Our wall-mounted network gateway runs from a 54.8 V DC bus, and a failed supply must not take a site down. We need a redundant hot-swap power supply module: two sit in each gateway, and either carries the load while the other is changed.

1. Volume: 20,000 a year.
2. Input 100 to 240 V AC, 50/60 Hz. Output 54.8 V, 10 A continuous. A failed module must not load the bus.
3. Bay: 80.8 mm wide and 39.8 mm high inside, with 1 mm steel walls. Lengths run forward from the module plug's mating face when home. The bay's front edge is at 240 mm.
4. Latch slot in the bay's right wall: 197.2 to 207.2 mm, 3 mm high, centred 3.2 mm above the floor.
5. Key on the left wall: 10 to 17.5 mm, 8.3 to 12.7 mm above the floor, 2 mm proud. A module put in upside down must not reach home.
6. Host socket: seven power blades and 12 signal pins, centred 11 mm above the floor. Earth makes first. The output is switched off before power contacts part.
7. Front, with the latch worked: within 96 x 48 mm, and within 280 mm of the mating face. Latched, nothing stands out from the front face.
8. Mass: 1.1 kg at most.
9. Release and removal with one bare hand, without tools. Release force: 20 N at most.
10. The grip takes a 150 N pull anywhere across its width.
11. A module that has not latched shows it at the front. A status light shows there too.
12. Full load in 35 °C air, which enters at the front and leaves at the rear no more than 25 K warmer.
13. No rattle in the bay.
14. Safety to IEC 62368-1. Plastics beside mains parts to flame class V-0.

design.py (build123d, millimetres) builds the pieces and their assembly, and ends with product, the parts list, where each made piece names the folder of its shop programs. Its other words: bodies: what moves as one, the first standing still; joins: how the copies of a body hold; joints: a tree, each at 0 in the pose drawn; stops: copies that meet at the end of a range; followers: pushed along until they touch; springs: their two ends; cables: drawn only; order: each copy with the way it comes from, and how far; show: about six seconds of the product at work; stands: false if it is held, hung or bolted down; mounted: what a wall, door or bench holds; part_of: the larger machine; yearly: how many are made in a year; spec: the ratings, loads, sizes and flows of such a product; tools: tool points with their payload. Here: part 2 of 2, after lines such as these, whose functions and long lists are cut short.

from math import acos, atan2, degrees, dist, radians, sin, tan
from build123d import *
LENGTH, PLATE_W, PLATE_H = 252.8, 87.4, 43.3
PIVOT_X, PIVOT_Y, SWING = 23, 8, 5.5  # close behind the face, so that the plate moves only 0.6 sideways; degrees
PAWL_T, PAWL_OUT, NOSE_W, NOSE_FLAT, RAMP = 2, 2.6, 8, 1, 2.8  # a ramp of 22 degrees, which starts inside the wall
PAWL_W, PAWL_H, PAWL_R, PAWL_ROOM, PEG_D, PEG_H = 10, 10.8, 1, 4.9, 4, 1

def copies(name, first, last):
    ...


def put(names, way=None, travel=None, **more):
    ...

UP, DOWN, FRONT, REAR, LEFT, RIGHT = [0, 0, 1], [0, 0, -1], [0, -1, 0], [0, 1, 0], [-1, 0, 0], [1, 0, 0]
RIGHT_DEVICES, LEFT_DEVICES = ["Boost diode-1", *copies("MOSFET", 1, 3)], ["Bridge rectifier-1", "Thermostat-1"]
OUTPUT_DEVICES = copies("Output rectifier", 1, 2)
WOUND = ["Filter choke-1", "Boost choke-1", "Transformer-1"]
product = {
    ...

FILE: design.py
    "order": [
        put("Chassis-1"),
        put(copies("Standoff", 1, 5), DOWN, 10),
        put("Insulator-1", UP, 40),
        put(copies("Board pad", 1, 3), UP, 40),
        {"group": "fan", "steps": [put(["Fan-1", "Fan rotor-1"]), put("Fan bulkhead-1", FRONT, 10), put(copies("Fan screw", 1, 4), FRONT, 12)]},
        put("@fan", UP, 45),
        {"group": "latch", "steps": [put("Front plate-1"), put(["Light pipe-1", "Flag spring-1"], REAR, 25), put("Latch frame-1", REAR, 45),
                                     put(["Pivot pin-1", "Stop pin-1"], UP, 40), put("Status LED-1", REAR, 35)]},
        {"group": "front", "steps": [put("Housing-1"), put("Pawl-1", path=[[0.1 - PAWL_ROOM, 0, 0], [0, -45, 0]]), put("Return spring-1", FRONT, 45), put("@latch", FRONT, 45)]},
        put("@front", FRONT, 20),
        put(copies("Housing screw", 1, 4), REAR, 35),
        {"group": "primary", "steps": [put("Primary heat sink-1"), put(RIGHT_DEVICES, RIGHT, 10), put(copies("Device screw", 1, 4), RIGHT, 12),
                                       put(LEFT_DEVICES, LEFT, 10), put(copies("Device screw", 5, 6), LEFT, 12)]},
        {"group": "output", "steps": [put("Output heat sink-1"), put(OUTPUT_DEVICES, RIGHT, 10), put(copies("Device screw", 7, 8), RIGHT, 12)]},
        {"group": "board", "steps": [put("Main board-1"), put("@primary", UP, 40), put("@output", UP, 40), put(copies("Sink screw", 1, 4), DOWN, 10), put([*WOUND, "Connector-1"], UP, 40)]},
        put("@board", UP, 45),
        put(copies("Lock washer", 1, 3), UP, 40),
        put([*copies("Board screw", 1, 3), *copies("Plug screw", 1, 2)], UP, 40),
        {"group": "cover", "steps": [put("Cover-1"), put("Window film-1", DOWN, 25), put("Cover film-1", DOWN, 25)]},
        put("@cover", UP, 30),
        put(copies("Cover screw", 1, 3), RIGHT, 10),
        put(copies("Cover screw", 4, 6), LEFT, 10),
        put(["Fan surround-1", "Label-1"], UP, 10),
        put(copies("Glide pad", 1, 2), UP, 10),
    ],
    "show": [
        {"light": True, "seconds": 0.5},
        {"move": {"fan": 1440}, "seconds": 2, "steady": True},
        {"move": {"release": SWING}, "seconds": 1.5},
        {"move": {"release": 0}, "seconds": 1},
    ],
    "spec": {
        "size": [LENGTH, PLATE_W, PLATE_H], "grams": 970, "watts": 550,
        "volts": 230,  # takes 100 to 240 V
        "amps": {"Connector-1": 10},
        "live": {"Main board-1": 400, "Primary heat sink-1": 400},
        "swap": {"pull": FRONT, "grip": "Front plate-1", "release": "release", "tools": False},
        "air": {"in": FRONT, "watts": 55, "rise": 23},
        "work": [{"drive": "release", "by": "finger", "out": "pawl", "travel": PAWL_OUT}],
        "loads": [{"joint": "release", "newtons": 150}],
    },
}
